We are a small workshop that builds aircraft to order for university teams and flying schools. Our customers want a small radio-controlled electric cargo aeroplane to practise carrying a dense load round a short circuit.

1. Load: 0.7 kg of steel plates, 120 x 74 mm and 10 mm thick in all, with two holes for M4 bolts 60 mm apart on the long centre line. Pilots fly with and without it, so the balance point may move no more than 5 mm. Loading in the field may take one hand tool at most.
2. Transport: it travels ready to fly in an estate car. The clear space is 1.1 m wide, 1.4 m long and 0.4 m high.
3. Mass: 800 g without the load, battery included.
4. Field: mown grass with no runway. One person launches it, so it must fly at 9 m/s with the full load.
5. Landings are rough. Load, battery and structure must survive a stop at 20 g.
6. Drive: 11.1 V and 220 W, with at least four minutes at full throttle. The battery is changed without tools.
7. Control in roll, pitch and yaw, with full deflection available at 15 m/s.
8. Safety: the motor can be made dead from outside while the controls stay live. If the radio signal is lost, the motor stops.
9. Repair: the control drives are what customers break most. Say which of them can be changed without cutting the aircraft open.
10. Quantity and cost: three aircraft a year, each for a different customer. Materials and bought parts should stay under €600 an aircraft, and there is no budget for moulds or other tooling.

Processes and suppliers are open.

---

**Enough area in one metre**

The launch speed and the car decide the layout. I allow 50 mm at each wing tip for hands, which makes the span 1,000 mm. For loads I count on 0.97 kg empty, because that is what my piece list comes to with its leads. Loaded, that is 1.67 kg, or 16.4 N.

A slim fuselage with a 250 mm wing chord gives 0.275 m² even at the full 1.1 m. At a lift coefficient of 1.0 and the brief's own 1.5 kg, it flies at √(2 x 14.7 / (1.225 x 0.275)) = 9.3 m/s, which is too fast. A 300 mm chord would pass, but I would still have to build a pod for plates, battery and radio that lifts little.

So I make the pod lift. The body is an aerofoil 184 mm wide and 726 mm long, and sloping shoulders lead out to short tapered wings. Together they have 0.40 m², which gives √(2 x 16.4 / (1.225 x 0.40)) = 8.2 m/s. The price is a thick, blunt body, about 177 mm deep. I estimate that its nose costs 3 N of the propeller's 10 N.

The tail needs a lever arm, and the car allows one. A single central fin would have to take 5 N on one stabilizer tip as a moment of 5 x 279 = 1,400 N mm in a 5 mm thick root. Two fins 176 mm apart take it as 8 N up and 8 N down, so I use two, with the stabilizer across their tops.

**A skin that unrolls**

With no tooling budget and three aircraft a year, moulded shells are out. I build a wooden frame under iron-on polyester film, 0.025 mm thick. Every cross-section runs from nose to tail through the same series of slopes, so the surface between two sections is flat or singly curved. Each panel can then be cut flat and ironed on.

The formers, the body sides and all wing ribs but the tips' are laser-cut birch plywood, 1.5 mm thick. Lightening windows save weight, and the body's tabs have 0.16 mm of play in their slots, so its frame aligns itself. Stringers and spar caps are sawn cedar. The top of the wing's nose and part of the deck are sheeted with 0.5 mm cedar veneer, bent hot. Balsa would be lighter, but I drew the aircraft in cedar and birch, at the cost of grams.

**The load hangs at the balance point**

I could stand the plates on the belly hatch, but at 20 g they press with 0.7 x 9.81 x 20 = 137 N, and a quick hatch should not carry that. They hang instead under a beam that spans 146 mm from former to former, on two M4 bolts with wing nuts. The beam has two plywood webs, 1.5 x 16 mm, on edge. The largest moment, at the rear bolt, is about 3,140 N mm. Over 2 x 1.5 x 16² / 6 = 128 mm³ that is 25 MPa, without counting the floor and spine. Birch plywood bears about twice that along its face grain.

The plates' centre is at x = 422 mm from the nose. I estimate the empty balance point at 420, so loading moves it by less than 1 mm. The battery slides 10 mm forward or 30 mm aft for trim.

**Thrown by hand, landed on foam**

Wheels would add mass and drag, and there is no runway for them. Two plywood keels run under the balance point, 76 mm apart inside, so the 74 mm plates pass between them. They are 82 mm across outside, and with finger holes they form the grip for the throw. They also hook into the cargo floor, so a sudden stop goes from the plates to the skids. Foam skids sit on their feet, and a third keel guards the nose. The shaft is 157 mm up and the propeller's radius is 127 mm, which leaves 30 mm over the floor.

**Wings and tail**

The car takes the full span, so the wings are glued on for good and need no field joint. Two carbon tubes join them through the body, 8 and 6 mm in diameter. At 3 g I give each wing panel a quarter of the lift, about 12 N, acting 230 mm outside the body side. If the front tube takes all of it, 2,760 N mm over 20.8 mm³ is 133 MPa, which is modest for pultruded carbon.

Each fin stands on a 5 x 5 mm square carbon tube that reaches down to the belly. With 10 N sideways on the stabilizer, each tube takes 5 N x 385 mm = 1,925 N mm where it leaves the body. Over 12.3 mm³ that is 157 MPa. Behind the tube is a 5 mm plywood truss, and the fin's other wood is cedar, to keep weight off the tail.

**Five surfaces, one servo type**

The control surfaces are flat 1.5 mm cedar hung on cloth tape, which needs no hinge pins. Rudders and elevator have a carbon tube against twist. At 15 m/s the dynamic pressure is 138 Pa. If all of it presses on a surface, the moments are:
- rudder: 138 x 0.0200 m² x 0.033 m = 0.09 N m
- elevator: 138 x 0.0296 x 0.027 = 0.11 N m
- aileron: 138 x 0.0091 x 0.024 = 0.03 N m

I count on half of the micro servo's 0.45 N m stall torque. At the worst point of travel the linkage then gives 0.23 N m at a rudder, 0.34 at the elevator and 0.35 at an aileron. Horns and servo mounts are printed in nylon powder, since a mould for fifteen horns a year makes no sense. The pushrods are straight 2 mm stainless wire with snap clevises.

**Power and leads**

A bought 28 mm outrunner, rated 220 W, turns a 254 mm propeller. It stands on four 50 mm stand-offs, out in the slipstream that cools it. Aluminium plates on both faces of the firewall spread the screws' preload: 500 N over about 104 mm² is 4.8 MPa on the wood.

I expect 16 A at full throttle. With 80% of a 1,500 mAh pack that is 1.2 Ah / 16 A = 4.5 minutes; 900 mAh would give 2.7. The heavier pack also balances the long tail.

The motor's supply passes a fuse and a loop plug under the right shoulder. The regulator for receiver and servos is tapped ahead of both, so pulling the plug stops only the motor. Servo leads run through eyes in the formers, clear of the cargo, and those for the tail go on in grooves up the fins. Each ends at a socket near its servo.

**Building and reaching things**

The body is slotted together and glued, then the fins go on and the body is covered. Each wing is built with its servo and pushrod in place before its top is covered. The stabilizer, tail servos, motor and electronics follow. The battery hatch lifts off two pegs and two pairs of magnets by a ribbon. The belly hatch has one screw.

**Check against the brief**

- Load 0.7 kg: met; the beam works at 25 MPa at 20 g. Balance shift under 1 mm, to be confirmed on the scales. One hex key: met.
- Space: met, at 1,000 mm wide, 1,244 long with the propeller, and about 360 high with the elevator up.
- Mass 800 g: missed, at an estimated 970 g. Cedar and birch, the long tail and the larger pack are the reasons. The model still has the cedar, which must give way to balsa wherever that still bears the loads and the battery can slide aft to make up for a lighter tail, but even all 450 cm³ of it, at 0.37 g each against 0.15, would save only about 100 g. So I must also ask the buyer before any wood is cut: may it weigh more than 800 g?
- 9 m/s: to be tested; 8.2 calculated.
- 20 g landing: to be tested on a whole airframe. Before that I must work out two forward pulls: the plates' 137 N on the keels' tabs, and the battery's 0.13 x 9.81 x 20 = 26 N on its strap, pad and tray.
- 11.1 V and 220 W: met as the rating of motor and controller; with this propeller I expect to use about 178 W of it (11.1 V x 16 A). One that drew all 220 W would take 19.8 A, and leave the battery's 20 A plug next to nothing for the servos. Four minutes: to be tested; 4.5 expected at 16 A. At 220 W it is missed: 1.2 Ah / 19.8 A = 3.6 minutes. I must ask the buyer whether 220 W is the rating or the draw; the draw would need a pack of at least 1,650 mAh and a larger plug. Battery without tools: met.
- Control at 15 m/s: met for torque at both ends of travel; the response is to be tested.
- Motor isolation: met. Signal loss: the receiver then shuts the throttle, to be tested on the ground.
- Repair: the three tail servos unscrew from outside. An aileron servo sits on a screwed lid, but its pushrod is snapped on before the wing's top is covered. Whether the two come out through the lid's opening without cutting that film is to be tested on the first wing; if not, the opening must grow.
- Cost: not costed, so €600 isn't shown; the piece list must be priced before the first order. Flat laser-cut parts, film, tape hinges, printed nylon and stock model parts serve it.

Two weak spots remain. I estimate that the tail sways about 1 mm per newton, which needs a shake test before fast flight. The thrust line also passes about 50 mm above the loaded balance point, so opening the throttle pushes the nose down with 10 N x 50 mm = 500 N mm. How much up elevator the transmitter must mix in against it is to be worked out before the first throw.

design.py (build123d, millimetres) builds the pieces and their assembly, and ends with product, the parts list, where each made piece names the folder of its shop programs. Its other words: bodies: what moves as one, the first standing still; joins: how the copies of a body hold; joints: a tree, each at 0 in the pose drawn; loops: pins that close a linkage; cables: drawn only; order: each copy with the way it comes from, and how far; show: about six seconds of the product at work; slings: cloth or cord fast to two bodies; carries: the load of its use; yearly: how many are made in a year; spec: the ratings, loads, sizes and flows of such a product; drives: what moves each axis; tools: tool points with their payload; balances: it walks, flies, swims or balances. Part 1 of 4:

FILE: design.py
"""Electric cargo aeroplane with a lifting body, twin fins and a high stabilizer: a laser-cut wooden frame under iron-on film.

x runs aft from the nose, y to the right wing, z up from the floor.
"""
import math
from collections import namedtuple
from functools import partial

from build123d import *


# ---------------------------------------------------------------- stock
FILM = 0.025  # iron-on polyester of the light grade, 35 g/m2, drawn taut and without wrinkles
TAPE = 0.2  # cloth tape
PLY, THICK_PLY, FRAME = 1.5, 3, 5  # birch plywood; the tail is as thick as the last
VENEER = 0.5  # cedar sheeting, as heavy as 1.6 mm balsa
FLAP = 1.5  # control surfaces of cedar, as heavy as 4 mm balsa
STRINGER = 3  # square cedar sticks
CAP = (8, 2.5)  # spar caps: width, height
CARBON_WALL = 0.5  # of every carbon tube
PLAY, LEAD_IN = 0.16, 0.5  # of a tab in its slot, and its chamfer
LAP, CREASE = 5, 1  # of one panel of film on the next; the width in which it settles on a rib
HEM = 3  # of the tail's film, turned round an edge and onto the far face
WINDOW_R = 3  # corners of the lightening windows

# ---------------------------------------------------------------- loft
# Every section runs from nose to tail at the same slopes, so the film between two sections unrolls flat.
# A section lists the length of each run; keel, tail and kick settle the runs left out.
TOP_SLOPES = (90, 72, 55, 40, 28, 19, 12, 7, 3, -1, -5, -9, -13, -17, -23)
LOW_SLOPES = (-90, -70, -50, -33, -20, -10, -4, 0, 8, 16)  # the underside
CROWN, KEEL, LAST = TOP_SLOPES.index(-1), LOW_SLOPES.index(0), len(TOP_SLOPES) - 1
NOSE = len(LOW_SLOPES) - 1  # the upright run, counted from the tail along the underside
BELLY = 33  # over the floor, on the keels and their skids
TAIL_EDGE = 2  # thickness of the trailing edges
WING_TAIL = (662, 79)
Section = namedtuple("Section", "y nose tail keel top low kick")
SIDE = Section(92, (0, 118), (726, 86), BELLY, (9, 21, 15, 16, 25, 34, 47, 47, 47, 58, 78, 82, 65), (20, 28, 24, 18, 14, 18), 24)
ROOT = Section(165, (268, 110), WING_TAIL, 75, (3, 6, 9, 11, 14, 16, 19, 22, 23, 26, 24, 52, 44), (3, 3, 3, 5, 10, 36), 14)
TIP = Section(500, (495, 84), WING_TAIL, ROOT.keel, (2.5, 4.5, 4.5, 4.5, 5, 7, 10, 12, 13, 14, 18, 21, 17), (2.5, 2, 2, 2, 2, 3), 14)
BLEND_Y = 139
CHINE_SHARE = (BLEND_Y - SIDE.y) / (ROOT.y - SIDE.y)
BLEND = Section(BLEND_Y, tuple(a + (b - a) * CHINE_SHARE for a, b in zip(SIDE.nose, ROOT.nose)), WING_TAIL, 62,
                (4, 10, 13, 14, 17, 22, 26, 27, 28, 30, 36, 44, 58), (9, 12, 11, 10, 12, 28), 18)

# ---------------------------------------------------------------- body
INSIDE = SIDE.y - PLY  # half the width between the sides
FIREWALL_X = 45
FORMERS = {"Nose": 190, "Main": 358, "Bay": 504}  # front faces
FORMER_TABS = {"Nose": (75, 165), "Main": (75, 165), "Bay": (70, 142)}  # heights
FIREWALL_TABS = (80, 148)
TAIL_FORMER, TAIL_TABS = 92, (18, 74)  # it leans under the fins' spars: length and tabs along them
TAB = 12
RIM, POST, BRACE = 5, 8, 4  # widths left between the windows
SIDE_BRACE, BRACE_REACH = (3, 5), 4  # cedar on edge along a side's diagonal: width, height; its run into each corner
BLEND_POSTS_X, FIREWALL_POST, FORMER_R = (280, 440), (18, 10), 14  # the firewall's: y, width
FORMER_HOLES = (11, 16, 5)  # in the nose former's bottom bar: diameter, pitch, number a side
STRUT = 7  # in the main and bay formers, from the cargo to the keels
GUSSET_Z = 110
LEAD_EYE = (77, 78, 12)  # in the main and bay formers: y, z, diameter
TOP_STRINGERS, LOW_STRINGERS = (0, 1, 4, 8, 10, 11, 13), (2, 5, 9)  # runs of the loft that carry one
NOSE_SEAM, DECK_SEAM, SHEET_END = (4, 0.7), (8, 0.35), (11, 1)  # run and share where the nose's film ends, the deck begins and its sheeting ends
DECK_HATCH, DECK_HATCH_HALF = ((4, 0.76), (8, 0.1)), 86  # over the battery, flush between those seams
DECK_RAIL, DECK_RIB = (4, 5), (55, 6, 182)  # beside it: width, height; under it: y, height, rear end
PEG = (6, 4)  # of each rib, under the firewall's top bar: length, height
MAGNET, MAGNET_AT, MAGNET_SEAT = (5, 2), (178, 200), (16, 10)  # diameter, height; x, z; length, width
DECK_BATTENS = ((5, 22), (7, 10))  # across the hatch: corner of the loft and slope there
DECK_EDGE, DECK_BAR = 3, 10  # its frame: width at the sides; depth in the middle of the rear bar
PULL, PULL_RISE, PULL_SLIT = (20, 12, 22), (2.5, 8), (22, 1.5)  # ribbon on that bar: width, length inside and outside; height and slope over the deck; its slit
TAIL_STOCK, TAIL_HEEL = 12, 2.5  # trailing-edge strip: its width on top and underneath
VENTS = ((684, 29, 26, 6, 16), (679, -12, 16, 5, 0))  # x, y, length, width, angle
INLET, OUTLET = (36, 60, 6.5), (652, 36, 60, 8)  # for cooling air, under the nose: y, length, height; under the tail: x, y, length, width
MOTOR_LEAD_SLOT = (128, 22, 10)  # in the nose's film: z, length, height
JOINERS = {"Front": (372, 110, 8), "Rear": (565, 95, 6)}  # x, z, diameter
JOINER_BOSS, COLLAR, JOINER_LEAD_IN = 12, 7, 0.3  # the first two larger than the tube
JOINER_OVERRUN = 10  # past the joiner rib
SLEEVE, SLEEVE_WALL, SLEEVE_LENGTH = 1, 0.4, 110  # in the wing, round a joiner; the first larger than the tube
THRUST_BAR = 12
TRAY_Z, TRAY_TABS = 52, (61, 176)
TRAY_WINDOWS = ((53, 98, -86, -44), (102, 126, -86, -71), (102, 126, -53, -24), (130, 186, -86, -24), (140, 186, -20, -5), (140, 186, 5, 22), (168, 186, 26, 48),
                (53, 77, 24, 86), (81, 151, 24, 53), (81, 106, 71, 86), (110, 131, 57, 86), (135, 186, 71, 86))  # x from, to, y from, to
STRAP_SLOTS, PACK_VENT = (86, 58, 3), (92, 72, 16)  # x, length, width
TRAY_NOSE, PACK_DOOR = (32, 35), (42, 35)  # the tray's tongue: front end, width; the firewall's opening for it and the pack: width, height
FLOOR_Z, FLOOR_WIDTH, FLOOR_REACH = 70, 20, 4  # the last past the formers
FLOOR_ARM, KEEL_TAB = (56, 26), 16  # from the floor to a keel: width at the root and at the end; the keel's tab in it
CARGO_X, CARGO_PITCH, CARGO_BOLT = 422, 60, 20  # at the balance point, for steel plates 120 x 74, 10 thick in all
CARGO_BAR, CARGO_SPINE, CARGO_WEB = (80, 14), (76, 14), (16, 8)  # the webs: height in the middle and at the ends
M2_CLEAR, M3_CLEAR, M4_CLEAR, M4_HEAD = 2.4, 3.4, 4.5, (7, 2.8)
WAVE_WASHER = 0.5  # pressed flat
KEEL_Y, KEEL_Z, KEEL_FOOT, KEEL_EAR = 39.5, 12, 36, (12, 12)  # two keels under the balance point are the grip for the throw; ears: length, height
FINGER_HOLES = (28, 14, 34, 4)  # in each: length, height, pitch, number
NOSE_KEEL_X, NOSE_SKID_X = 152, 176
SKID, SKID_GROOVE = (40, 12), 3  # foam, on the foot of a keel
HATCH_GAP = 0.4
SILL, REAR_SILL = 6, (14, 24)  # strips round the belly's openings; the boss for the hatch's screw: length, width
TONGUE = (20, 20, 7)  # length, width, reach past the hatch
SHOULDER_EDGE = 24  # width of the strip along its trailing edge
SHOULDER_WRAP, FAIRING_WRAP = 0.9, 0.5  # of their film round the nose, as a share of the first run beyond it
SHOULDER_PATCH = ((196, 140), (238, 140), (260, 151), (230, 152))

# ---------------------------------------------------------------- controls
HINGE_AHEAD, HINGE_BEHIND = 0.5, 0.8  # gaps on each side of a hinge line
TAPE_R = 2  # of its crease
RUDDER_POSE, ELEVATOR_POSE = 18, -5
AILERON_THROW, RUDDER_THROW, ELEVATOR_THROW = 15, 25, 20  # each way
AILERON_TAPE = (186, 25, 23)  # length, lap on the fixed side, lap on the surface
RUDDER_TAPE, LONG_RUDDER_TAPE = (85, 12, 36), (128, 12, 36)
RUDDER_TAPE_ENDS = (26, 296)
HINGE_STRIP = (14, 0.8)  # cedar on the stabilizer's rear spar: the tapes stick on top of it and of the elevator, and the top film covers their front laps
ELEVATOR_TAPES = {"Right": (166, (208, HINGE_STRIP[0], 24)), "Left": (-124, (254, HINGE_STRIP[0], 24))}  # middle, size
AILERON_HORN_Y, RUDDER_HORN_AT, ELEVATOR_HORN_Y = 417, 161, 36
AILERON_HORN_BACK, RUDDER_HORN_BACK, ELEVATOR_HORN_BACK = 28.5, 29, 22  # behind the hinge
HORN_HEIGHT, HORN_RAKE, HORN_THICK, HORN_TONGUE = 20, 12, 2, 7
DOUBLER = (26, 14)  # behind each horn, across the cedar's grain
HORN_BASE, HORN_ROOT, HORN_BLADE, HORN_HOLE = (11, 7, 1), (8, 4.6), 7, 1.7  # foot; length and thickness above it; height of the thin end; hole
RUDDER_TUBE, ELEVATOR_TUBE = (3, 260), (5, 500)  # roll-wrapped carbon on the hidden faces, against twist: diameter, length
SERVO = (23, 12, 23)  # micro servo case: length, width, height
SERVO_UNDER, SERVO_LUG, SERVO_SCREWS, ARM_PLANE, ARM, ARM_HOLE = 17, 2, (-8.5, 19.5), 13, 12, 1.6
MOUNT_X, MOUNT_DEPTH, MOUNT_BAR, MOUNT_EAR = (-13, 24), 6, 1.5, (4.8, 2)
SERVO_POST = (4.4, 10, 5)  # on the tail's frames, under the mount's ears
SERVO_PILOT, SERVO_PLAY = 1.7, 0.25
AILERON_SERVO_AHEAD, RUDDER_SERVO_AHEAD, ELEVATOR_SERVO_AHEAD = 88, 42, 48  # shafts, from the hinge
ARM_SLIT = (32, 6)  # in the tail's film
SERVO_SUNK = 6.4  # a tail servo's shaft under the film
AILERON_ROD, TAIL_ROD = 102, 58  # from pin to pin
ROD, ROD_THREAD = 2, 9  # straight M2 pushrods, in line with both holes
CLEVIS, CLEVIS_FORK = (20, 4, 4.8), (13, 2.4)  # reach behind the pin, height, width; the fork's depth and gap
CLEVIS_PIN, CLEVIS_BARB = 1.5, (ARM_HOLE, 0.7)  # diameter; the barb's diameter, which passes arm and horn, and its length
KEEPER, JAM_NUT = (7.5, 3, 0.5), (4, 1)  # from the pin, length, wall; across flats, height

# ---------------------------------------------------------------- wing
RIBS = {"Root": ROOT.y, "Joiner": 262, "Middle": 322, "Servo": 383, "Outer": 424}  # inboard faces
RAIL_X, RAIL, RAIL_BOSS = (542, 596), (6, 3), 5.5  # over the aileron servo's lid: middles; width, height
RIB_POSTS = {"Root": (452, 500, 610), "Joiner": (480, 520, 610), "Middle": (545, 600), "Servo": RAIL_X, "Outer": RAIL_X}
LID_Y, LID_EDGE = (RIBS["Servo"], RIBS["Outer"] + PLY), 4
TIP_RIB_Y = TIP.y - PLY
JOINER_END = RIBS["Joiner"] + PLY + JOINER_OVERRUN
EDGE_STRIP = (6, 3)  # leading edge and chine: width, height
TOP_SEAM = (5, 0.6)  # run and share where the strip that is wrapped round the leading edge ends on the top panel
TOP_START, UNDER_START, WRAP_START = (4, 0.5), (4, 0), (NOSE - 5, 0.5)  # where the top and the under panel begin under that strip, and the strip on the latter
NOSE_JOINT_Y = 300  # that strip is in two lengths, which lap here
EDGE_PANEL = ((608, 160), (624, 295), (670, 295), (670, 160))  # the strip along the trailing edge, inboard of the aileron
PATCH = (474, 231, 44, 52)  # x, y, length, width
REAR_PATCH = (615, 234, 22, 42)  # on the right wing
EDGE_TABS = {"Left": (612, 285, 298), "Right": (630, 258, 285)}  # across the strip, to the trailing edge: front x; y from, to
TIP_FILM_X = 520  # the top panel's colour goes on over the tip from here aft
ACCESS = (477, 231, 40, 24, 67)  # the opening under it, by which the lead is drawn in: x, y, length, width, angle
WING_SLIT = (613, 356, 22, 1.5, 90)  # in the left wing
ROOT_LEAD, WING_LEAD_X = (480, 110), 505  # the aileron lead's way: x, z through the shoulder; x through the joiner and middle ribs
COUPLING = (569, 103)  # x, z of its socket in the servo rib, over the lid
ROD_SLIT, KNIFE_CUT = (622, 34, 5.5), 0.4  # x, length, width; slit on to the trailing edge, so that the film goes on round the rod
AILERON_Y, AILERON_CHORD = (299, 493), 47

# ---------------------------------------------------------------- tail
FIN_RAKE, FIN_FOOT = 52, (782, 79)  # the rudder's hinge line
STAB_Z = 328
FIN_EDGE = ((596, 143), (660, 153), (690, 161), (858, 316), (906, STAB_Z))
FIN_Y = INSIDE - FRAME / 2
SPAR_FOOT, SPAR_RAKE, SPAR_LENGTH = (582, 52), 39, 428  # a square carbon tube in each fin, from the belly to the stabilizer
FIN_LAP = ((596, 135), (654, 110), (692, 94), (700, 78))  # the fin's lower edge, inside the body side; its second corner lies on the spar
FRET, FRET_RIB, FIN_HEEL, FIN_NOSE = 3, 2.5, 4, 4  # widths of the tail's rims and ribs, and of a fin's leading edge
FIN_NODES, FIN_RIB_AT = (-46, 20), 282  # on the spar, along the hinge: at the deck, over the heel; along the spar
DORSAL_TIP = (605, 138)  # of the dorsal's window
DORSAL_WEB_Z = 126  # lower edge of the web in each body side that takes the dorsal's pull to the rear joiner's post
KNEE_FOOT = (24, 10)  # by which the fin's diagonal is glued to the spar: length, height
OUTRIGGER, FIN_TONGUE = (8.5, 2), 910  # under the stabilizer, behind each fin: depth at the hinge and at the end; x where the fin's tongue begins
FIN_HEAD, FIN_RAIL = (306, 930), 3.5  # round the spar's end: z where it grips the spar, x where its tongue ends; from there to the hinge post
TIP_CHIN = 313  # z of the joint between the fin's tip and its leading edge
BEARER = 7  # under a servo's posts
GROOVE, GROOVE_DEPTH = 8, 1.3  # for the tail's leads
GROOVE_PATH = ((268, -14), (60, -14), (-72, -99))  # along the hinge and behind it
FIN_PATCH = ((724, 126), (740, 147), (774, 118), (758, 97))
CARBON = 0.5  # strip along each hinge post
RUDDER_CHORD, RUDDER_LENGTH, RUDDER_HEEL, RUDDER_HEEL_R = 66, 303, 44, 14
STAB_APEX, STAB_TIP_X, STAB_TAIL, STAB_HALF = 862, 983, 1133, 279
STAB_RIB_Y, REAR_SPAR = 186, 4  # of the outer nose ribs; a square carbon tube
ELEVATOR_SOCKET_X = 995
ELEVATOR_CHORD = 53

# ---------------------------------------------------------------- power
THRUST_Z = 157  # the blades clear the floor by 30
MOTOR_D, MOTOR_LENGTH, MOTOR_HOLES, MOTOR_NOSE = 28, 27, (16, 19), 5  # 28 mm outrunner with M3 holes at 16 and 19
STANDOFF, STANDOFF_AT = (5, 50), (FIREWALL_POST[0], 10)  # they hold the motor out in the slipstream: diameter, length; y, z from the shaft
CROSS, CROSS_ARM = 2, 8
MOUNT_PLATE = (12, 4, 1.5)  # on both faces of the firewall: diameter round a screw, width between, thickness
PROP_D, PROP_PITCH, PROP_HUB = 254, 152, 8
PACK, PACK_X, PAD, BOARD_PAD = (72, 35, 25), 76, 1.5, (28, 18)  # the pack can be set 10 further forward and 30 further aft
STRAP = (16, 1)
CONTROLLER, CONTROLLER_AT = (44, 24, 7), (92, 62)
REGULATOR, REGULATOR_AT = (32, 18, 7), (76, -35)
RECEIVER, RECEIVER_AT = (36, 26, 10), (112, -62)
XT30, XT30_PINS = (10.2, 5.2, 12), 5  # Amass XT30
MR60, MR60_PINS, MOTOR_PLUG_AT = (20, 8, 14), 6, (0, 117)  # Amass MR60, three 3.5 mm bullets; y, z on the firewall
PACK_PLUG_AT, CONTROLLER_PLUG_X, FUSE_AT = (160, 35), 135, (172, 60)
ARMING_Y, ARMING_Z = 141, 95  # the arming plug stands out under the right shoulder, in reach while the aircraft is on the floor
FUSE = (12, 22, 14)
POWER_LEAD, SUPPLY_LEAD, SERVO_LEAD, AERIAL = 3, 1.6, 1, 31  # 16, 22 and 26 gauge wire; the receiver's aerial
CONTACT_GRIP = 0.04  # of a plug in its socket, or a keeper on its clevis
BLIND_NUT_HOLE = 4.3
PLUG, PLUG_PITCH = (7.6, 2.5, 14), 2.7  # three-pin servo plug, 2.54 mm pitch
LEAD_SOCKET, SOCKET_SEAT = (10, 4, 18), 10  # its socket

ON = (Align.CENTER, Align.CENTER, Align.MIN)
UNDER = (Align.CENTER, Align.CENTER, Align.MAX)


def way(degrees):
    return Vector(math.cos(math.radians(degrees)), math.sin(math.radians(degrees)))


# ================================================================ loft
def corners(section, top, y):
    """The corners of one side of a section, nose to tail."""
    slopes, runs = (TOP_SLOPES, [*section.top, 0, 0]) if top else (LOW_SLOPES, [*section.low, 0, 0, section.kick, 0])
    start = Vector(section.nose)
    if not top:
        runs[KEEL - 1] = (section.keel - start.Y - sum(way(s).Y * r for s, r in zip(slopes, section.low))) / way(slopes[KEEL - 1]).Y
    rest = Vector(section.tail) + Vector(0, TAIL_EDGE / 2 * (1 if top else -1)) - start - sum((way(s) * r for s, r in zip(slopes, runs)), Vector())
    free = LAST - 1 if top else KEEL
    a, b = way(slopes[free]), way(slopes[-1])
    runs[free], runs[-1] = rest.cross(b).Z / a.cross(b).Z, rest.cross(a).Z / b.cross(a).Z
    points = [start]
    for slope, run in zip(slopes, runs):
        points.append(points[-1] + way(slope) * run)
    return [Vector(p.X, y, p.Y) for p in points]


class Band:
    """The top or the underside between two sections: flat runs, joined by the largest radii that they and an outer lap have room for."""

    def __init__(self, inner, outer, top, lap):
        self.origin = Vector(inner.nose[0], 0 if inner is outer else inner.y, inner.nose[1])
        self.span = (-outer.y, outer.y) if inner is outer else (inner.y, outer.y)
        self.a, b = corners(inner, top, -inner.y if inner is outer else inner.y), corners(outer, top, outer.y)
        self.along = [(q - p).normalized() for p, q in zip(self.a, b)]
        self.normal = [(q - p).cross(d).normalized() * (1 if top else -1) for p, q, d in zip(self.a, self.a[1:], self.along)]
        self.bend, beyond = {}, [p + d * (lap / d.Y) for p, d in zip(b, self.along)]
        for k in range(1, len(b) - 1):
            room = min((row[j] - row[k]).cross(self.along[k]).length for row in (self.a, b, beyond) for j in (k - 1, k + 1))
            angle = math.radians(self.normal[k - 1].get_angle(self.normal[k]))
            self.bend[k] = (math.floor((0.9 * room - 0.6) / math.tan(angle / 2)) / 2, angle)

    def point(self, k, y, normal, depth=0):
        """The point of corner k's radius that faces along normal, so deep under the outside."""
        p = self.a[k] - normal * depth
        if k in self.bend:
            radius, angle = self.bend[k]
            p += (normal - (self.normal[k - 1] + self.normal[k]).normalized() / math.cos(angle / 2)) * radius
        return p + self.along[k] * ((y - p.Y) / self.along[k].Y)

    def on_run(self, k, share, y, depth=0):
        return self.point(k, y, self.normal[k], depth) * (1 - share) + self.point(k + 1, y, self.normal[k], depth) * share

    def edges(self, y, depth=0, start=(0, 0), end=None):
        """The cut at y; start and end are a run and a share of its flat."""
        end, out = end or (len(self.normal) - 1, 1), []
        for k in range(start[0], end[0] + 1):
            if k > start[0]:
                m, n, w = self.normal[k - 1], self.normal[k], math.cos(self.bend[k][1] / 2)
                p, mid, q = (self.point(k, y, v, depth) for v in (m, (m + n).normalized(), n))
                out.append(Edge.make_bezier(p, (mid * (1 + w) - (p + q) / 2) / w, q, weights=[1, w, 1]))
            out.append(Edge.make_line(self.on_run(k, start[1] if k == start[0] else 0, y, depth), self.on_run(k, end[1] if k == end[0] else 1, y, depth)))
        return out

    def surface(self, span=None, **cut):
        inner, outer = (self.edges(y, **cut) for y in span or self.span)
        return Shell([Face.make_surface_from_curves(e, f) for e, f in zip(inner, outer)])

    def line(self, y, depth=0, steps=6):
        """The cut at y as points (x, z)."""
        points = [self.on_run(0, 0, y, depth)]
        for k in self.bend:
            points += [self.point(k, y, (self.normal[k - 1] * (steps - i) + self.normal[k] * i).normalized(), depth) for i in range(steps + 1)]
        return [Vector(p.X, p.Z) for p in (*points, self.on_run(len(self.bend), 1, y, depth))]

    def height(self, x, y, depth=FILM):
        points = self.line(y, depth)
        p, q = next(pair for pair in zip(points[1:], points[2:]) if pair[1].X >= x)
        return p.Y + (q.Y - p.Y) * (x - p.X) / (q.X - p.X)


class Round(Band):
    """Underside and top as one band, from the tail forward, round the nose and back."""

    def __init__(self, top, low):
        self.origin, self.span = top.origin, top.span
        self.a, self.along, self.normal = low.a[:0:-1] + top.a[1:], low.along[:0:-1] + top.along[1:], low.normal[:0:-1] + top.normal
        self.bend = {NOSE + 1 - k: low.bend[k] for k in reversed(low.bend)} | {NOSE + k: bend for k, bend in top.bend.items()}


class Skin:
    def __init__(self, inner, outer, lap=0):
        self.top, self.low = Band(inner, outer, True, lap), Band(inner, outer, False, lap)
        self.round = Round(self.top, self.low)


BODY, SHOULDER, FAIRING, WING = Skin(SIDE, SIDE), Skin(SIDE, BLEND), Skin(BLEND, ROOT, LAP + CREASE), Skin(ROOT, TIP)


def nose_of(skin, y):
    p = skin.top.on_run(0, 0, y)
    return Vector(p.X, p.Z)


def profile(skin, y, sheeted=False):
    """A rib's outline under the film, in (x, z); a sheeted rib is lower from the nose to the spar."""
    top = skin.top.edges(y, FILM)
    if sheeted:
        front, rear = skin.top.edges(y, FILM + VENEER, end=(CROWN, 1)), top[2 * CROWN + 1:]
        top = [Edge.make_line(top[0] @ 0, front[0] @ 0), *front, Edge.make_line(front[-1] @ 1, rear[0] @ 0), *rear]
    low = skin.low.edges(y, FILM)
    return Plane.XZ.offset(-y).to_local_coords(Face(Wire([*top, Edge.make_line(top[-1] @ 1, low[-1] @ 1), *low])))


def field(skin, y):
    """The same outline as a convex polygon, anticlockwise."""
    return [*skin.low.line(y, FILM, 1)[1::2], *skin.top.line(y, FILM, 1)[:0:-2]]


def room(skin, x0, x1, y, sheet=0):
    """Lowest and highest z that a plate from x0 to x1 may reach."""
    return max(skin.low.height(x, y) for x in (x0, x1)), min(skin.top.height(x, y, FILM + sheet) for x in (x0, x1))


# ================================================================ features
def clip(polygon, p, q, margin):
    """What lies left of the line from p to q, by the margin."""
    d = (Vector(q) - Vector(p)).normalized()
    gap = [d.cross(v - Vector(p)).Z - margin for v in polygon]
    out = []
    for i, v in enumerate(polygon):
        if gap[i - 1] * gap[i] < 0:
            out.append(polygon[i - 1] + (v - polygon[i - 1]) * (gap[i - 1] / (gap[i - 1] - gap[i])))
        if gap[i] >= 0:
            out.append(v)
    return out


def bays(outline, posts, rim=RIM):
    """The bays of a convex outline between each two posts (x, width), each drawn in by a window's corner radius."""
    inner = outline = [Vector(p) for p in outline]
    for p, q in zip(outline, outline[1:] + outline[:1]):
        inner = clip(inner, p, q, rim + WINDOW_R)
    return [clip(clip(inner, (x0, 1), (x0, 0), w0 / 2 + WINDOW_R), (x1, 0), (x1, 1), w1 / 2 + WINDOW_R) for (x0, w0), (x1, w1) in zip(posts, posts[1:])]


def diagonal(bay, k):
    """The ends of the diagonal in the k-th bay: they rise and fall in turn."""
    p, *_, q = sorted(bay, key=lambda v: v.X + v.Y * (-1) ** k)
    return p, q


def truss(outline, posts, pads=(), rim=RIM, brace=BRACE, open_at=()):
    """Lightening windows in a convex outline: a bay between each two posts (x, width), with a diagonal if it is large."""
    cells, posts = [], sorted(posts)
    for k, (bay, (x0, _), (x1, _)) in enumerate(zip(bays(outline, posts, rim), posts, posts[1:])):
        if len(bay) > 2 and brace and min(max(v) - min(v) for v in ([p.X for p in bay], [p.Y for p in bay])) > 26 and not any(x0 < x < x1 for x in open_at):
            p, q = diagonal(bay, k)
            cells += [clip(bay, p, q, brace / 2 + WINDOW_R), clip(bay, q, p, brace / 2 + WINDOW_R)]
        else:
            cells.append(bay)
    cells = [[v for i, v in enumerate(c) if (v - c[i - 1]).length > 0.5] for c in cells]
    windows = [Face(Wire.make_polygon(c).offset_2d(WINDOW_R)) for c in cells if len(c) > 2]
    return [f for w in windows for f in (w.cut(*pads) if pads else w).faces() if f.area > 70]


def window(*edges):
    """A lightening window in a convex bay. Each edge is a corner, and the width of wood from there to the next corner."""
    inner = points = [Vector(p) for p, _ in edges]
    anticlockwise = (points[1] - points[0]).cross(points[2] - points[1]).Z > 0
    for p, q, (_, wood) in zip(points, points[1:] + points[:1], edges):
        inner = clip(inner, *((p, q) if anticlockwise else (q, p)), wood + WINDOW_R)
    return Face(Wire.make_polygon(inner if anticlockwise else inner[::-1]).offset_2d(WINDOW_R))


def pad(x, y, length, width=None):
    """Wood that the windows leave round a hole or a slot."""
    if width is None:
        return Pos(x, y) * Face(Wire.make_circle(length / 2))
    return Pos(x, y) * Face(Wire.make_rect(length - 2 * WINDOW_R, width - 2 * WINDOW_R).offset_2d(WINDOW_R))


def oblong(x0, x1, y0, y1):
    return Face(Wire.make_polygon(box_points(min(x0, x1), max(x0, x1), min(y0, y1), max(y0, y1))))


def oblong_window(x0, x1, y0, y1):
    return pad((x0 + x1) / 2, (y0 + y1) / 2, x1 - x0, y1 - y0)


def box_points(x0, x1, y0, y1):
    return [(x0, y0), (x1, y0), (x1, y1), (x0, y1)]


def slot(x, y, length, width):
    return oblong(x - (length + PLAY) / 2, x + (length + PLAY) / 2, y - (width + PLAY) / 2, y + (width + PLAY) / 2)


def tabs(x, y, length, width):
    """A strip whose two ends stand out as tabs, each with a lead-in."""
    strip = oblong(x - length / 2, x + length / 2, y - width / 2, y + width / 2)
    return strip.chamfer_2d(LEAD_IN, LEAD_IN, strip.vertices())


def upright(face):
    """A prism through the whole height over a shape in plan."""
    return Solid.extrude(Pos(0, 0, -1) * face, (0, 0, STAB_Z))


def stadium(x, y, length, width, angle=0):
    return Pos(x, y) * Rot(0, 0, angle) * Face(Wire(SlotOverall(length, width, mode=Mode.PRIVATE).edges()))


class Stick:
    """A straight stick whose centre line runs from a to b, mitred to the ribs at both ends."""

    def __init__(self, a, b, width, height):
        d = (b - a).normalized()
        self.plane = Plane(a, x_dir=d, z_dir=d.cross(Vector(0, 0, 1).cross(d)))
        self.a, self.b, self.width, self.height = a, b, width, height
        self.skew = -self.plane.y_dir.Y / d.Y
        self.short = abs(height / 2 * self.plane.z_dir.Y / d.Y)
        self.length = (b - a).length - 2 * self.short

    def plan(self):
        w = self.width / 2
        return [(-w * self.skew, -w), (self.length - w * self.skew, -w), (self.length + w * self.skew, w), (w * self.skew, w)]

    def place(self):
        return Location(self.plane) * Pos(self.short, 0, -self.height / 2)

    def at(self, y):
        return self.a + (self.b - self.a) * ((y - self.a.Y) / (self.b.Y - self.a.Y))

    def notch(self, y, forward=0, up=0):
        """Its notch in the rib that begins at y, open toward the nose, the top or the underside."""
        rims = [self.plane.from_local_coords((0, u * self.width / 2, v * self.height / 2)) for u in (-1, 1) for v in (-1, 1)]
        cut = [p + self.plane.x_dir * ((face - p.Y) / self.plane.x_dir.Y) for p in rims for face in (y, y + PLY)]
        xs, zs = [p.X for p in cut], [p.Z for p in cut]
        if forward:
            return oblong(min(xs) - forward, max(xs), min(zs), max(zs))
        n = self.plane.z_dir
        seat = self.a - n * math.copysign(self.height / 2, up)
        floor = [(x, (min if up > 0 else max)(seat.Z - ((x - seat.X) * n.X + (face - seat.Y) * n.Y) / n.Z for face in (y, y + PLY))) for x in (min(xs), max(xs))]
        return Face(Wire.make_polygon([*floor, *((x, z + up) for x, z in floor[::-1])]))


def edge_stick(skin, y0, y1):
    ends = [skin.top.on_run(0, 0, y, FILM + EDGE_STRIP[0] / 2) for y in (y0, y1)]
    return Stick(*ends, *EDGE_STRIP)


def spar_cap(top):
    ends = []
    for y in (ROOT.y, TIP_RIB_Y):
        x = WING.top.on_run(CROWN, 0.5, y).X
        low, high = room(WING, x - 0.6 * CAP[0], x + 0.6 * CAP[0], y, VENEER)
        ends.append(Vector(x, y, high - CAP[1] / 2 - 0.03 if top else low + CAP[1] / 2))
    return Stick(*ends, *CAP)


CHINE = edge_stick(SHOULDER, SIDE.y, ROOT.y)
LEADING_EDGE = edge_stick(WING, ROOT.y, TIP_RIB_Y)
TOP_CAP, LOW_CAP = spar_cap(True), spar_cap(False)


def stringer_plane(band, run):
    """On the outer face of the stringer under a run of the deck or belly."""
    sheeted = band is BODY.top and DECK_SEAM[0] <= run <= SHEET_END[0]
    return Plane(band.on_run(run, 0.5 if run else 0.1, 0, FILM + VENEER * sheeted), x_dir=(0, 1, 0), z_dir=band.normal[run])


STRINGERS = [stringer_plane(BODY.top, k) for k in TOP_STRINGERS] + [stringer_plane(BODY.low, k) for k in LOW_STRINGERS]
BELLY_Z = BELLY + FILM
LEDGE_Z = BELLY_Z + PLY
CROSS_LAP = BELLY + KEEL_EAR[1] / 2  # where a former bears on a keel
BAY_X, BAY_HALF = (FORMERS["Main"] + PLY, FORMERS["Bay"]), KEEL_Y - THICK_PLY / 2  # the belly's opening
HATCH_X, HATCH_HALF = (BAY_X[0] + HATCH_GAP, BAY_X[1] - HATCH_GAP), BAY_HALF - HATCH_GAP
BAY_MIDDLE = sum(BAY_X) / 2
KEEL_X = [FORMERS[name] + PLY / 2 for name in ("Main", "Bay")]  # where the keels cross the formers, over the skids
FLOOR_X = (BAY_X[0] - PLY - FLOOR_REACH, BAY_X[1] + PLY + FLOOR_REACH)
HATCH_SCREW_X = BAY_X[1] - REAR_SILL[0] / 2
FIREWALL_Z = room(BODY, FIREWALL_X, FIREWALL_X + THICK_PLY, 0, VENEER)
STANDOFFS = [(s * STANDOFF_AT[0], t * STANDOFF_AT[1]) for s in (-1, 1) for t in (-1, 1)]
MAGNET_Y = DECK_RIB[0] + (PLY + MAGNET_SEAT[1]) / 2
ARMING_X = FORMERS["Nose"] + PLY + XT30[1] / 2
ALONG_SPAR = Pos(*SPAR_FOOT) * Rot(0, 0, SPAR_RAKE)  # in the side view
TRAY_TOP = TRAY_Z + PLY
SIDE_POSTS = [(-POST, 0), (FIREWALL_X + THICK_PLY / 2, POST + PLY), *((x + PLY / 2, POST) for x in FORMERS.values()), (JOINERS["Rear"][0], POST + JOINERS["Rear"][2]), (SIDE.tail[0], 0)]


def stringer_notch(plane):
    """In the side view, for the stick whose outer face lies on the plane."""
    half = (STRINGER + PLAY) / 2
    return Pos(plane.origin.X, plane.origin.Z) * Rot(0, 0, math.degrees(math.atan2(plane.z_dir.Z, plane.z_dir.X))) * oblong(-STRINGER, STRINGER, -half, half)


def joiner_holes(extra):
    return [pad(x, z, d + extra) for x, z, d in JOINERS.values()]


# ================================================================ body frame, all of it
def make_body_side():
    front_x, front_z, front_d = JOINERS["Front"]
    shelves = [*((x, TRAY_Z + PLY / 2) for x in TRAY_TABS), (FIREWALL_X - THRUST_BAR / 2, THRUST_Z)]
    boss = (front_d + JOINER_BOSS) / 2
    pads = [*joiner_holes(JOINER_BOSS), oblong(FORMERS["Main"], front_x, front_z - boss, front_z + boss),  # the rear boss sits on a post, the front one is webbed to its post
            ALONG_SPAR * oblong(-TAB, 2 * TAIL_FORMER, -FRAME / 2 - PLY - FRET, FRAME / 2), oblong(JOINERS["Rear"][0], FIN_LAP[1][0], DORSAL_WEB_Z, STAB_Z),
            *(pad(x, z, TAB + 2 * POST, POST) for x, z in shelves), *(pad(p.origin.X, p.origin.Z, 15) for p in STRINGERS), pad(14, SIDE.nose[1], 36, 12)]
    with BuildPart() as side:
        with BuildSketch(Pos(-nose_of(BODY, 0))):
            add(profile(BODY, 0))
            add(truss(field(BODY, 0), SIDE_POSTS, pads, open_at=[SPAR_FOOT[0]]), mode=Mode.SUBTRACT)
            add([slot(FIREWALL_X + THICK_PLY / 2, z, THICK_PLY, TAB) for z in FIREWALL_TABS], mode=Mode.SUBTRACT)
            add([slot(FORMERS[name] + PLY / 2, z, PLY, TAB) for name, tabs in FORMER_TABS.items() for z in tabs], mode=Mode.SUBTRACT)
            add([slot(x + PLY / 2, ARMING_Z if name == "Nose" else GUSSET_Z, PLY, TAB) for name, x in FORMERS.items()], mode=Mode.SUBTRACT)
            add([slot(x, z, TAB, PLY) for x, z in shelves], mode=Mode.SUBTRACT)
            add([ALONG_SPAR * slot(along, -(FRAME + PLY) / 2, TAB, PLY) for along in TAIL_TABS], mode=Mode.SUBTRACT)
            add(joiner_holes(PLAY), mode=Mode.SUBTRACT)
            add([stringer_notch(p) for p in STRINGERS], mode=Mode.SUBTRACT)
        extrude(amount=PLY)
    return side.part


def side_brace(k):
    """Middle, direction and length of the brace in a side's k-th bay. In the first it stands on the tray, and ends under the deck rail."""
    low, high = sorted(diagonal(bays(field(BODY, 0), SIDE_POSTS)[k], k), key=lambda v: v.Y)
    up = (high - low).normalized()
    low, high = (low + up * ((TRAY_TOP + SIDE_BRACE[0] / 2 - low.Y) / up.Y), high) if k == 1 else (low - up * BRACE_REACH, high + up * BRACE_REACH)
    return (low + high) / 2, up, math.floor((high - low).length)


BRACES = {name: side_brace(k) for k, name in enumerate(("Nose", "Middle", "Cargo"), 1)}


def make_side_brace(name):
    """Makes a T of the side's diagonal, which then bears some 95 N before it bows: the nose at 20 g asks 55."""
    return make_stick(BRACES[name][2], *SIDE_BRACE)


def make_blend_rib():
    nose, stations = nose_of(SHOULDER, BLEND.y), [FORMERS[name] + PLY / 2 for name in ("Main", "Bay")]
    posts = [(ARMING_X + XT30[1] / 2 + BRACE, 0), *((x, POST - 1) for x in stations), *((x, BRACE) for x in (*BLEND_POSTS_X, JOINERS["Rear"][0])), (WING_TAIL[0] - TAIL_STOCK - RIM, 0)]
    with BuildPart() as rib:
        with BuildSketch(Pos(-nose)):
            add(profile(SHOULDER, BLEND.y))
            add(truss(field(SHOULDER, BLEND.y), posts, [*joiner_holes(10), pad((stations[0] + JOINERS["Front"][0]) / 2, GUSSET_Z, 20, 14)], BRACE, BRACE - 1, open_at=[ROOT_LEAD[0]]), mode=Mode.SUBTRACT)
            add([CHINE.notch(BLEND.y - PLY, forward=10), *joiner_holes(PLAY), tail_scarf()], mode=Mode.SUBTRACT)
            add([slot(ARMING_X, ARMING_Z, XT30[1], XT30[0]), *(slot(x, GUSSET_Z, PLY, TAB) for x in stations)], mode=Mode.SUBTRACT)
        extrude(amount=PLY)
    return rib.part


def make_arming_bracket():
    """Takes the push on the arming plug to the body side."""
    with BuildPart() as bracket:
        with BuildSketch() as sketch:
            add(oblong(0, BLEND.y - PLY - INSIDE, -TAB / 2, TAB / 2))
            chamfer(sketch.vertices().group_by(Axis.X)[0], LEAD_IN)
        extrude(amount=PLY)
    return bracket.part


def make_firewall():
    """The motor's stand-offs are screwed to its two posts, and its leads pass between them. The posts stand on a portal, by which the pack reaches into the nose."""
    (low, high), (post_y, post), (door, door_height) = FIREWALL_Z, FIREWALL_POST, PACK_DOOR
    pads = [pad(0, THRUST_Z, 2 * post_y, POST), pad(MOTOR_PLUG_AT[0], MOTOR_PLUG_AT[1] - BOARD_PAD[1] / 2, 2 * post_y, POST),
            *(pad(y, THRUST_Z + z, MOUNT_PLATE[0] + 1) for y, z in STANDOFFS), oblong_window(-door / 2 - RIM, door / 2 + RIM, BELLY, TRAY_Z + door_height + RIM)]
    with BuildPart() as wall:
        with BuildSketch():
            add(oblong(-INSIDE, INSIDE, low, high))
            add([tabs(0, z, 2 * SIDE.y, TAB) for z in FIREWALL_TABS])
            add(truss(box_points(-INSIDE, INSIDE, low, high), [(-INSIDE, 0), (-post_y, post), (post_y, post), (INSIDE, 0)], pads, BRACE, BRACE - 1, open_at=[0]), mode=Mode.SUBTRACT)
            add(oblong_window(-door / 2, door / 2, TRAY_Z, TRAY_Z + door_height), mode=Mode.SUBTRACT)
            with Locations((0, THRUST_Z)), Locations(*STANDOFFS):
                Circle(M3_CLEAR / 2, mode=Mode.SUBTRACT)
        extrude(amount=THICK_PLY)
    return wall.part


def make_thrust_bar():
    """On edge in front of the firewall: carries the motor's pull to the sides."""
    with BuildPart() as bar:
        with BuildSketch():
            add(tabs(0, 0, THRUST_BAR, 2 * SIDE.y))
        extrude(amount=PLY)
    return bar.part


def former_frame(name, sill):
    """A former's rim and tabs, open from the sill up."""
    x = FORMERS[name]
    low, high = room(BODY, x, x + PLY, 0, VENEER * (x < BODY.top.on_run(*SHEET_END, 0).X))
    with BuildSketch(mode=Mode.PRIVATE) as frame:
        add(oblong(-INSIDE, INSIDE, low, high))
        add([tabs(0, z, 2 * SIDE.y, TAB) for z in FORMER_TABS[name]])
        with Locations((0, (sill + high - RIM - 1) / 2)):
            RectangleRounded(2 * (INSIDE - RIM - 1), high - RIM - 1 - sill, FORMER_R, mode=Mode.SUBTRACT)
    return frame.sketch


def keel_notch(y):
    return oblong(y - (THICK_PLY + PLAY) / 2, y + (THICK_PLY + PLAY) / 2, 0, CROSS_LAP)


def make_nose_former():
    frame, (hole, pitch, count) = former_frame("Nose", TRAY_Z + PLY), FORMER_HOLES
    with BuildPart() as former:
        with BuildSketch():
            add(frame)
            add([pad(s * MAGNET_Y, MAGNET_AT[1], MAGNET_SEAT[1] + 4, 2 * FRAME + 2) for s in (-1, 1)])
            with Locations(*((s * k * pitch, (BELLY + TRAY_Z + PLY) / 2) for s in (-1, 1) for k in range(1, count + 1))):
                Circle(hole / 2, mode=Mode.SUBTRACT)
            add(keel_notch(0), mode=Mode.SUBTRACT)
        extrude(amount=PLY)
    return former.part


def make_cargo_former(name):
    """Its bottom bar is a truss: struts carry the cargo's webs and the body's sides to the keels."""
    sill, (eye_y, eye_z, eye) = FLOOR_Z, LEAD_EYE
    frame, foot, strut = former_frame(name, sill), BELLY + RIM, STRUT / 2
    with BuildPart() as former:
        with BuildSketch():
            add([frame, tabs(0, sill, TAB, 2 * PLY)])  # the tab stands in the cargo floor
            add(window(((-KEEL_Y, foot), BRACE - 1), ((KEEL_Y, foot), strut), ((0, sill), strut)), mode=Mode.SUBTRACT)
            for s in (-1, 1):
                add(window(((0, sill), strut), ((s * KEEL_Y, foot), strut), ((s * INSIDE, sill), RIM)).cut(pad(s * KEEL_Y, foot, 14, 2 * KEEL_EAR[1])), mode=Mode.SUBTRACT)
                add(window(((s * KEEL_Y, foot), 0), ((s * INSIDE, foot), RIM), ((s * INSIDE, sill), strut / 2)), mode=Mode.SUBTRACT)
                add(keel_notch(s * KEEL_Y), mode=Mode.SUBTRACT)
            with Locations((0, eye_z)), GridLocations(2 * eye_y, 0, 2, 1):  # eyes hold the servo leads clear of the cargo
                Circle(eye / 2 + BRACE - 1)
                Circle(eye / 2, mode=Mode.SUBTRACT)
            if name == "Main":  # for the hatch's tongue
                add(oblong(-TONGUE[1] / 2 - HATCH_GAP, TONGUE[1] / 2 + HATCH_GAP, 0, LEDGE_Z + PLY + HATCH_GAP), mode=Mode.SUBTRACT)
        extrude(amount=PLY)
    return former.part


def make_tail_former():
    """Leans under both fins' spars, and takes their side load in its own plane."""
    brace, edge = BRACE / 2, FRAME + 1
    with BuildPart() as former:
        with BuildSketch():
            add(oblong(-INSIDE, INSIDE, 0, TAIL_FORMER))
            add([tabs(0, along, 2 * SIDE.y, TAB) for along in TAIL_TABS])
            add(window(((0, 0), brace), ((INSIDE, TAIL_FORMER), RIM + 1), ((-INSIDE, TAIL_FORMER), brace)), mode=Mode.SUBTRACT)
            add([window(((0, 0), RIM), ((s * INSIDE, 0), edge), ((s * INSIDE, TAIL_FORMER), brace)) for s in (-1, 1)], mode=Mode.SUBTRACT)
        extrude(amount=PLY)
    return former.part


def make_gusset(name):
    x, y0, y1 = FORMERS[name], SIDE.y, BLEND.y - PLY
    ys = [y0 + (y1 - y0) * k / 4 for k in range(5)]
    rooms = [room(SHOULDER, x, x + PLY, y) for y in ys]
    rooms[0] = (rooms[0][0] + LEAD_IN, rooms[0][1] - 2 * LEAD_IN)  # clear of the film's crease
    outline = [*((y, r[0]) for y, r in zip(ys, rooms)), *((y, r[1]) for y, r in zip(ys[::-1], rooms[::-1]))]
    with BuildPart() as gusset:
        with BuildSketch(Pos(-y0, -GUSSET_Z)):
            Polygon(*outline, align=None)
            add(tabs((INSIDE + BLEND.y) / 2, GUSSET_Z, BLEND.y - INSIDE, TAB))
            add(truss([outline[k] for k in (0, 4, 5, 9)], [(y0, 0), (y1, 0)], rim=BRACE, brace=BRACE - 1), mode=Mode.SUBTRACT)
        extrude(amount=PLY)
    return gusset.part


def make_stick(length, width, height):
    with BuildPart() as stick:
        with BuildSketch(Plane.YZ):
            Rectangle(width, height)
        extrude(amount=length / 2, both=True)
    return stick.part


def make_stringer():
    return make_stick(2 * SIDE.y, STRINGER, STRINGER)


def make_belly_tie():
    """Flush with the belly from a keel to the body side: passes the throw and the skids' drag between them, and takes the film's edge."""
    x, y, open_end = BAY_MIDDLE - BAY_X[0], INSIDE - KEEL_Y - THICK_PLY / 2, -WINDOW_R
    with BuildPart() as tie:
        with BuildSketch():
            add(oblong(-x, x, 0, y))
            add(window(((-x, y), BRACE), ((x, y), BRACE / 2), ((0, 0), BRACE / 2)), mode=Mode.SUBTRACT)
            add([window(((s * x, 0), BRACE), ((0, 0), BRACE / 2), ((s * x, y), open_end)) for s in (-1, 1)], mode=Mode.SUBTRACT)
        extrude(amount=PLY)
    return tie.part


LEDGE_X = (FIN_EDGE[0][0], SIDE.tail[0] - TAIL_STOCK - 1)


def make_deck_ledge():
    """Along a fin, under the edge of the deck's film."""
    return make_stick(round((LEDGE_X[1] - LEDGE_X[0]) / way(TOP_SLOPES[-1]).X), STRINGER, STRINGER)


def make_mitred(stick):
    with BuildPart() as piece:
        with BuildSketch():
            Polygon(*stick.plan(), align=None)
        extrude(amount=stick.height)
    return piece.part


def make_chine():
    return make_mitred(CHINE)


def tail_section():
    """Trailing-edge stock, from the tail forward, between the last runs of top and underside."""
    top, low = way(TOP_SLOPES[-1]), way(LOW_SLOPES[-1])
    up, down = TAIL_EDGE / 2 - FILM / top.X, -TAIL_EDGE / 2 + FILM / low.X
    lip = up - TAIL_STOCK * top.Y / top.X
    return [(0, down), (0, up), (-TAIL_STOCK, lip), (-TAIL_STOCK, lip - 1.8), (-TAIL_HEEL, down - TAIL_HEEL * low.Y / low.X)]


def tail_scarf():
    """What a rib gives up to the trailing edge."""
    *_, lip, heel = tail_section()
    return Pos(*WING_TAIL) * Face(Wire.make_polygon([lip, heel, (heel[0], -TAIL_STOCK), (1, -TAIL_STOCK), (1, TAIL_STOCK), (lip[0], TAIL_STOCK)]))


TAIL_LENGTHS = {"Body": 2 * (INSIDE - FRAME), "Fairing": ROOT.y - BLEND.y + PLY, "Wing": TIP_RIB_Y - ROOT.y}


def make_trailing_edge(name):
    with BuildPart() as edge:
        with BuildSketch():
            Polygon(*tail_section(), align=None)
        extrude(amount=TAIL_LENGTHS[name] / 2, both=True)
    return edge.part


def shoulder_edge_plane():
    a, b = (SHOULDER.low.on_run(len(LOW_SLOPES) - 1, 1, y, FILM) for y in (SIDE.y, BLEND.y - PLY))
    return Plane(a, x_dir=b - a, z_dir=-SHOULDER.low.normal[-1])

def make_shoulder_edge():
    """The strip that closes the shoulder's trailing edge, lying on the lower film."""
    plane, last = shoulder_edge_plane(), len(LOW_SLOPES) - 1
    lean = max(0, -plane.z_dir.Y * PLY)
    ends = [SHOULDER.low.on_run(last, 1, y, FILM) for y in (SIDE.y + lean, BLEND.y - PLY)]
    ahead = Vector(-way(LOW_SLOPES[-1]).X, 0, -way(LOW_SLOPES[-1]).Y)
    points = [plane.to_local_coords(p) for p in (ends[0] + ahead * 0.4, ends[1] + ahead * 0.4, ends[1] + ahead * SHOULDER_EDGE, ends[0] + ahead * SHOULDER_EDGE)]
    with BuildPart() as strip:
        with BuildSketch():
            Polygon(*((p.X, p.Y) for p in points), align=None)
        extrude(amount=PLY, dir=(0, 0, 1))
    return strip.part


def make_battery_tray():
    x0, x1 = FIREWALL_X + THICK_PLY, FORMERS["Nose"]
    strap_y = PACK[1] / 2 + STRAP[1] / 2
    with BuildPart() as tray:
        with BuildSketch(Pos(-x0, 0)):
            add(oblong(x0, x1, -INSIDE, INSIDE))
            add([tabs(x, 0, TAB, 2 * SIDE.y) for x in TRAY_TABS])
            add(oblong_window(TRAY_NOSE[0], STRAP_SLOTS[0], -TRAY_NOSE[1] / 2, TRAY_NOSE[1] / 2))
            add([oblong_window(*sizes) for sizes in TRAY_WINDOWS], mode=Mode.SUBTRACT)
            with Locations((STRAP_SLOTS[0], -strap_y), (STRAP_SLOTS[0], strap_y)):  # the pack slides for balance
                SlotOverall(*STRAP_SLOTS[1:], mode=Mode.SUBTRACT)
            with Locations((PACK_VENT[0], 0)):
                SlotOverall(*PACK_VENT[1:], mode=Mode.SUBTRACT)
        extrude(amount=PLY)
    return tray.part


def make_cargo_floor():
    """Lies over a tab on the main and the bay former. Its arms hook over the keels' tabs, which stop the cargo fore and aft."""
    (root, end), edge, tip = (w / 2 for w in FLOOR_ARM), FLOOR_WIDTH / 2, KEEL_Y + THICK_PLY / 2 + BRACE
    with BuildPart() as floor:
        with BuildSketch(Pos(-CARGO_X, 0)):
            add(oblong(*FLOOR_X, -edge, edge))
            for s in (-1, 1):
                arm = [(BAY_MIDDLE + x, s * y) for x, y in ((-root, edge), (root, edge), (end, tip), (-end, tip))]
                Polygon(*arm[::s], align=None)
                add(window(*zip(arm, (0, RIM, 2 * BRACE + THICK_PLY, RIM))), mode=Mode.SUBTRACT)
                add(slot(BAY_MIDDLE, s * KEEL_Y, KEEL_TAB, THICK_PLY), mode=Mode.SUBTRACT)
            add([slot(x, 0, PLY, TAB) for x in KEEL_X], mode=Mode.SUBTRACT)
            with Locations((CARGO_X, 0)), GridLocations(CARGO_PITCH, 0, 2, 1):
                Circle(M4_CLEAR / 2, mode=Mode.SUBTRACT)
        extrude(amount=PLY)
    return floor.part


def make_cargo_spine():
    """Hangs the floor between the two webs, and keeps the bolts' heads from turning."""
    with BuildPart() as spine:
        with BuildSketch():
            Rectangle(*CARGO_SPINE)
            SlotOverall(CARGO_PITCH - 20, CARGO_SPINE[1] - 2 * FRET, mode=Mode.SUBTRACT)
            with GridLocations(CARGO_PITCH, 0, 2, 1):
                RegularPolygon((M4_HEAD[0] + PLAY) / 2, 6, major_radius=False, mode=Mode.SUBTRACT)
        extrude(amount=THICK_PLY)
    return spine.part


def make_cargo_web():
    """On edge from former to former: the pair bears the cargo at 20 g."""
    (middle, end), (x0, x1), flat = CARGO_WEB, (x - CARGO_X for x in FLOOR_X), CARGO_SPINE[0] / 2
    with BuildPart() as web:
        with BuildSketch():
            Polygon((x0, 0), (x1, 0), (x1, end), (flat, middle), (-flat, middle), (x0, end), align=None)
        extrude(amount=PLY)
    return web.part


def make_cargo_bar():
    """Clamps the steel cargo plates under the floor."""
    with BuildPart() as bar:
        with BuildSketch():
            SlotOverall(*CARGO_BAR)
            with GridLocations(CARGO_PITCH, 0, 2, 1):
                Circle(M4_CLEAR / 2, mode=Mode.SUBTRACT)
        extrude(amount=THICK_PLY)
    return bar.part


def make_sill():
    """Flush with the belly at an end of its opening, for the film's edge; the hatch's tongue rests on the front one."""
    with BuildPart() as sill:
        with BuildSketch():
            Rectangle(SILL, 2 * BAY_HALF)
        extrude(amount=PLY)
    return sill.part


def make_nose_sill():
    """Flush with the belly round the nose keel, for the film's edge."""
    half = (THICK_PLY + PLAY) / 2
    with BuildPart() as sill:
        with BuildSketch(Pos(-FORMERS["Nose"], 0)):
            add(oblong(NOSE_KEEL_X - BRACE, FORMERS["Nose"], -half - BRACE, half + BRACE))
            add(oblong(NOSE_KEEL_X - PLAY, FORMERS["Nose"], -half, half), mode=Mode.SUBTRACT)
        extrude(amount=PLY)
    return sill.part


def make_rear_sill():
    with BuildPart() as sill:
        with BuildSketch():
            RectangleRounded(*REAR_SILL, 2)
            add(oblong(REAR_SILL[0] / 2 - BRACE, REAR_SILL[0] / 2, -BAY_HALF, BAY_HALF))
            Circle(BLIND_NUT_HOLE / 2, mode=Mode.SUBTRACT)
        extrude(amount=THICK_PLY)
    return sill.part


def make_hatch():
    """Between the keels, which it props against the thrower's grip."""
    x0, x1 = HATCH_X
    pads = [pad(x0 + TONGUE[2], 0, TONGUE[0] - 4, TONGUE[1] + 2), pad(HATCH_SCREW_X, 0, 14, 14)]
    with BuildPart() as hatch:
        with BuildSketch(Pos(-x0, 0)):
            add(oblong(x0, x1, -HATCH_HALF, HATCH_HALF))
            add(truss(box_points(x0, x1, -HATCH_HALF, HATCH_HALF), [(x0, 0), (BAY_MIDDLE, POST), (x1, 0)], pads, brace=0), mode=Mode.SUBTRACT)
            with Locations((HATCH_SCREW_X, 0)):
                Circle(M3_CLEAR / 2, mode=Mode.SUBTRACT)
        extrude(amount=PLY)
    return hatch.part


def make_hatch_tongue():
    with BuildPart() as tongue:
        with BuildSketch():
            RectangleRounded(*TONGUE[:2], 3)
        extrude(amount=PLY)
    return tongue.part


def make_hatch_film():
    with BuildPart() as film:
        with BuildSketch(Pos(-HATCH_X[0], 0)):
            add(oblong(*HATCH_X, -HATCH_HALF, HATCH_HALF))
            with Locations((HATCH_SCREW_X, 0)):
                Circle(4, mode=Mode.SUBTRACT)
        extrude(amount=FILM)
    return film.part


def former_notch(x):
    return oblong(x - (PLY + PLAY) / 2, x + (PLY + PLAY) / 2, CROSS_LAP, FLOOR_Z)


def make_keel():
    """Cross-lapped into the main and bay formers: stands the body off the floor, and has holes for thumb and fingers. Inside, two struts rise to a tab in the cargo floor."""
    (x0, x1), (length, height, pitch, count) = KEEL_X, FINGER_HOLES
    foot, ear, ear_z, top, seat = KEEL_FOOT / 2, KEEL_EAR[0] / 2, BELLY + KEEL_EAR[1], BELLY + BRACE, FLOOR_ARM[1] / 2
    gable = [(x1 - ear, ear_z), (BAY_MIDDLE + seat, FLOOR_Z), (BAY_MIDDLE - seat, FLOOR_Z), (x0 + ear, ear_z)]
    with BuildPart() as keel:
        with BuildSketch(Pos(-BAY_MIDDLE, -KEEL_Z)):
            Polygon((x0 - foot, KEEL_Z), (x1 + foot, KEEL_Z), (x1 + foot, KEEL_Z + SKID_GROOVE), (x1 + ear, BELLY - 1), (x1 + ear, ear_z), *gable,
                    (x0 - ear, ear_z), (x0 - ear, BELLY - 1), (x0 - foot, KEEL_Z + SKID_GROOVE), align=None)
            add(tabs(BAY_MIDDLE, FLOOR_Z, KEEL_TAB, 2 * PLY))
            add(window(*((corner, BRACE) for corner in gable), ((x0 + ear, top), 0), ((x1 - ear, top), BRACE)), mode=Mode.SUBTRACT)
            with Locations((BAY_MIDDLE, KEEL_Z + BRACE + height / 2)), GridLocations(pitch, 0, count, 1):
                RectangleRounded(length, height, 5, mode=Mode.SUBTRACT)
            add([former_notch(x) for x in KEEL_X], mode=Mode.SUBTRACT)
        extrude(amount=THICK_PLY)
    return keel.part


def make_nose_keel():
    """Under the battery tray and the nose former: keeps the propeller off the floor when the nose dips."""
    x, foot = FORMERS["Nose"] + PLY / 2, KEEL_FOOT / 2
    back, ear_z = x + KEEL_EAR[0] / 2, BELLY + KEEL_EAR[1]
    with BuildPart() as keel:
        with BuildSketch(Pos(-NOSE_SKID_X, -KEEL_Z)):
            Polygon((NOSE_SKID_X - foot, KEEL_Z), (NOSE_SKID_X + foot, KEEL_Z), (back, BELLY), (back, ear_z), (x, ear_z), (x, TRAY_Z), (NOSE_KEEL_X, TRAY_Z), (NOSE_KEEL_X, BELLY), align=None)
            add(former_notch(x), mode=Mode.SUBTRACT)
            add([oblong_window(NOSE_KEEL_X + POST + 2, x - POST, KEEL_Z + RIM, BELLY - 2), oblong_window(NOSE_KEEL_X + RIM, x - POST, LEDGE_Z + 2, TRAY_Z - BRACE)], mode=Mode.SUBTRACT)
        extrude(amount=THICK_PLY)
    return keel.part


def make_skid():
    with BuildPart() as skid:
        with BuildSketch():
            SlotOverall(*SKID)
        extrude(amount=KEEL_Z + SKID_GROOVE)
        with Locations((0, 0, KEEL_Z)):
            Box(SKID[0], THICK_PLY, SKID_GROOVE, align=ON, mode=Mode.SUBTRACT)
    return skid.part


def deck_bow(x0, x1, depth, height):
    """A strip of the side view that follows the deck, so deep under its outside."""
    top = BODY.top.edges(0, depth, (NOSE_SEAM[0], 0), (DECK_SEAM[0], 1))
    low = [Pos(0, 0, -height) * edge for edge in top]
    strip = Face(Wire([*top, Edge.make_line(top[-1] @ 1, low[-1] @ 1), *low, Edge.make_line(low[0] @ 0, top[0] @ 0)]))
    return Plane.XZ.to_local_coords(strip).intersect(oblong(x0, x1, 0, STAB_Z)).face()


def make_deck_rail():
    """Inside a body side, beside the deck hatch: the shoulder's film laps onto it."""
    with BuildPart() as rail:
        with BuildSketch(Pos(-FIREWALL_X, -FIREWALL_Z[1])):
            add(deck_bow(FIREWALL_X + THICK_PLY, FORMERS["Nose"], FILM, DECK_RAIL[1]))
        extrude(amount=DECK_RAIL[0])
    return rail.part


def batten_plane(corner, slope):
    """On the outer face of a batten under the deck hatch."""
    normal = Vector(-way(slope).Y, 0, way(slope).X)
    return Plane(BODY.top.point(corner, 0, normal, FILM + VENEER), x_dir=(0, 1, 0), z_dir=normal)


BATTENS = [batten_plane(*at) for at in DECK_BATTENS]
DECK_BAR_Z = BODY.top.height(DECK_RIB[2], 0, FILM + VENEER)
HATCH_FRAME_X = (FIREWALL_X + THICK_PLY + HATCH_GAP, DECK_RIB[2])


def make_deck_hatch_rib():
    """Its peg hooks under the firewall's top bar, at the slope of the deck there."""
    back, slope, down = FIREWALL_X + THICK_PLY, way(TOP_SLOPES[NOSE_SEAM[0]]), Vector(0, -PEG[1])
    hook = Vector(back, FIREWALL_Z[1] - BRACE)
    tip, root = hook - slope * PEG[0], hook + slope * (HATCH_GAP / slope.X)
    with BuildPart() as rib:
        with BuildSketch(Pos(-FIREWALL_X, -FIREWALL_Z[1])):
            add(deck_bow(*HATCH_FRAME_X, FILM + VENEER, DECK_RIB[1]))
            Polygon(tip, tip + down, root + down, root + slope * 4 * PEG[0], root - down, root, align=None)
            add([stringer_notch(p) for p in BATTENS], mode=Mode.SUBTRACT)
        extrude(amount=PLY)
    return rib.part


def make_deck_hatch_edge():
    with BuildPart() as edge:
        with BuildSketch(Pos(-FIREWALL_X, -FIREWALL_Z[1])):
            add(deck_bow(*HATCH_FRAME_X, FILM + VENEER, DECK_RIB[1]))
            add([stringer_notch(p) for p in BATTENS], mode=Mode.SUBTRACT)
        extrude(amount=DECK_EDGE)
    return edge.part


def make_deck_hatch_batten():
    """Across the whole hatch, let into its ribs and edges."""
    return make_stick(2 * DECK_HATCH_HALF, STRINGER, STRINGER)


def make_deck_hatch_bar():
    """Closes the hatch's frame behind, and carries the pull straight to both magnets' seats."""
    rib_y, depth, _ = DECK_RIB
    with BuildPart() as bar:
        with BuildSketch():
            Polygon((0, 0), (0, -DECK_BAR), (PULL_SLIT[0] / 2, -DECK_BAR), (rib_y - PLY, -depth), (DECK_HATCH_HALF, -depth), (DECK_HATCH_HALF, 0), align=None)
            mirror(about=Plane.YZ)
        extrude(amount=PLY)
    return bar.part
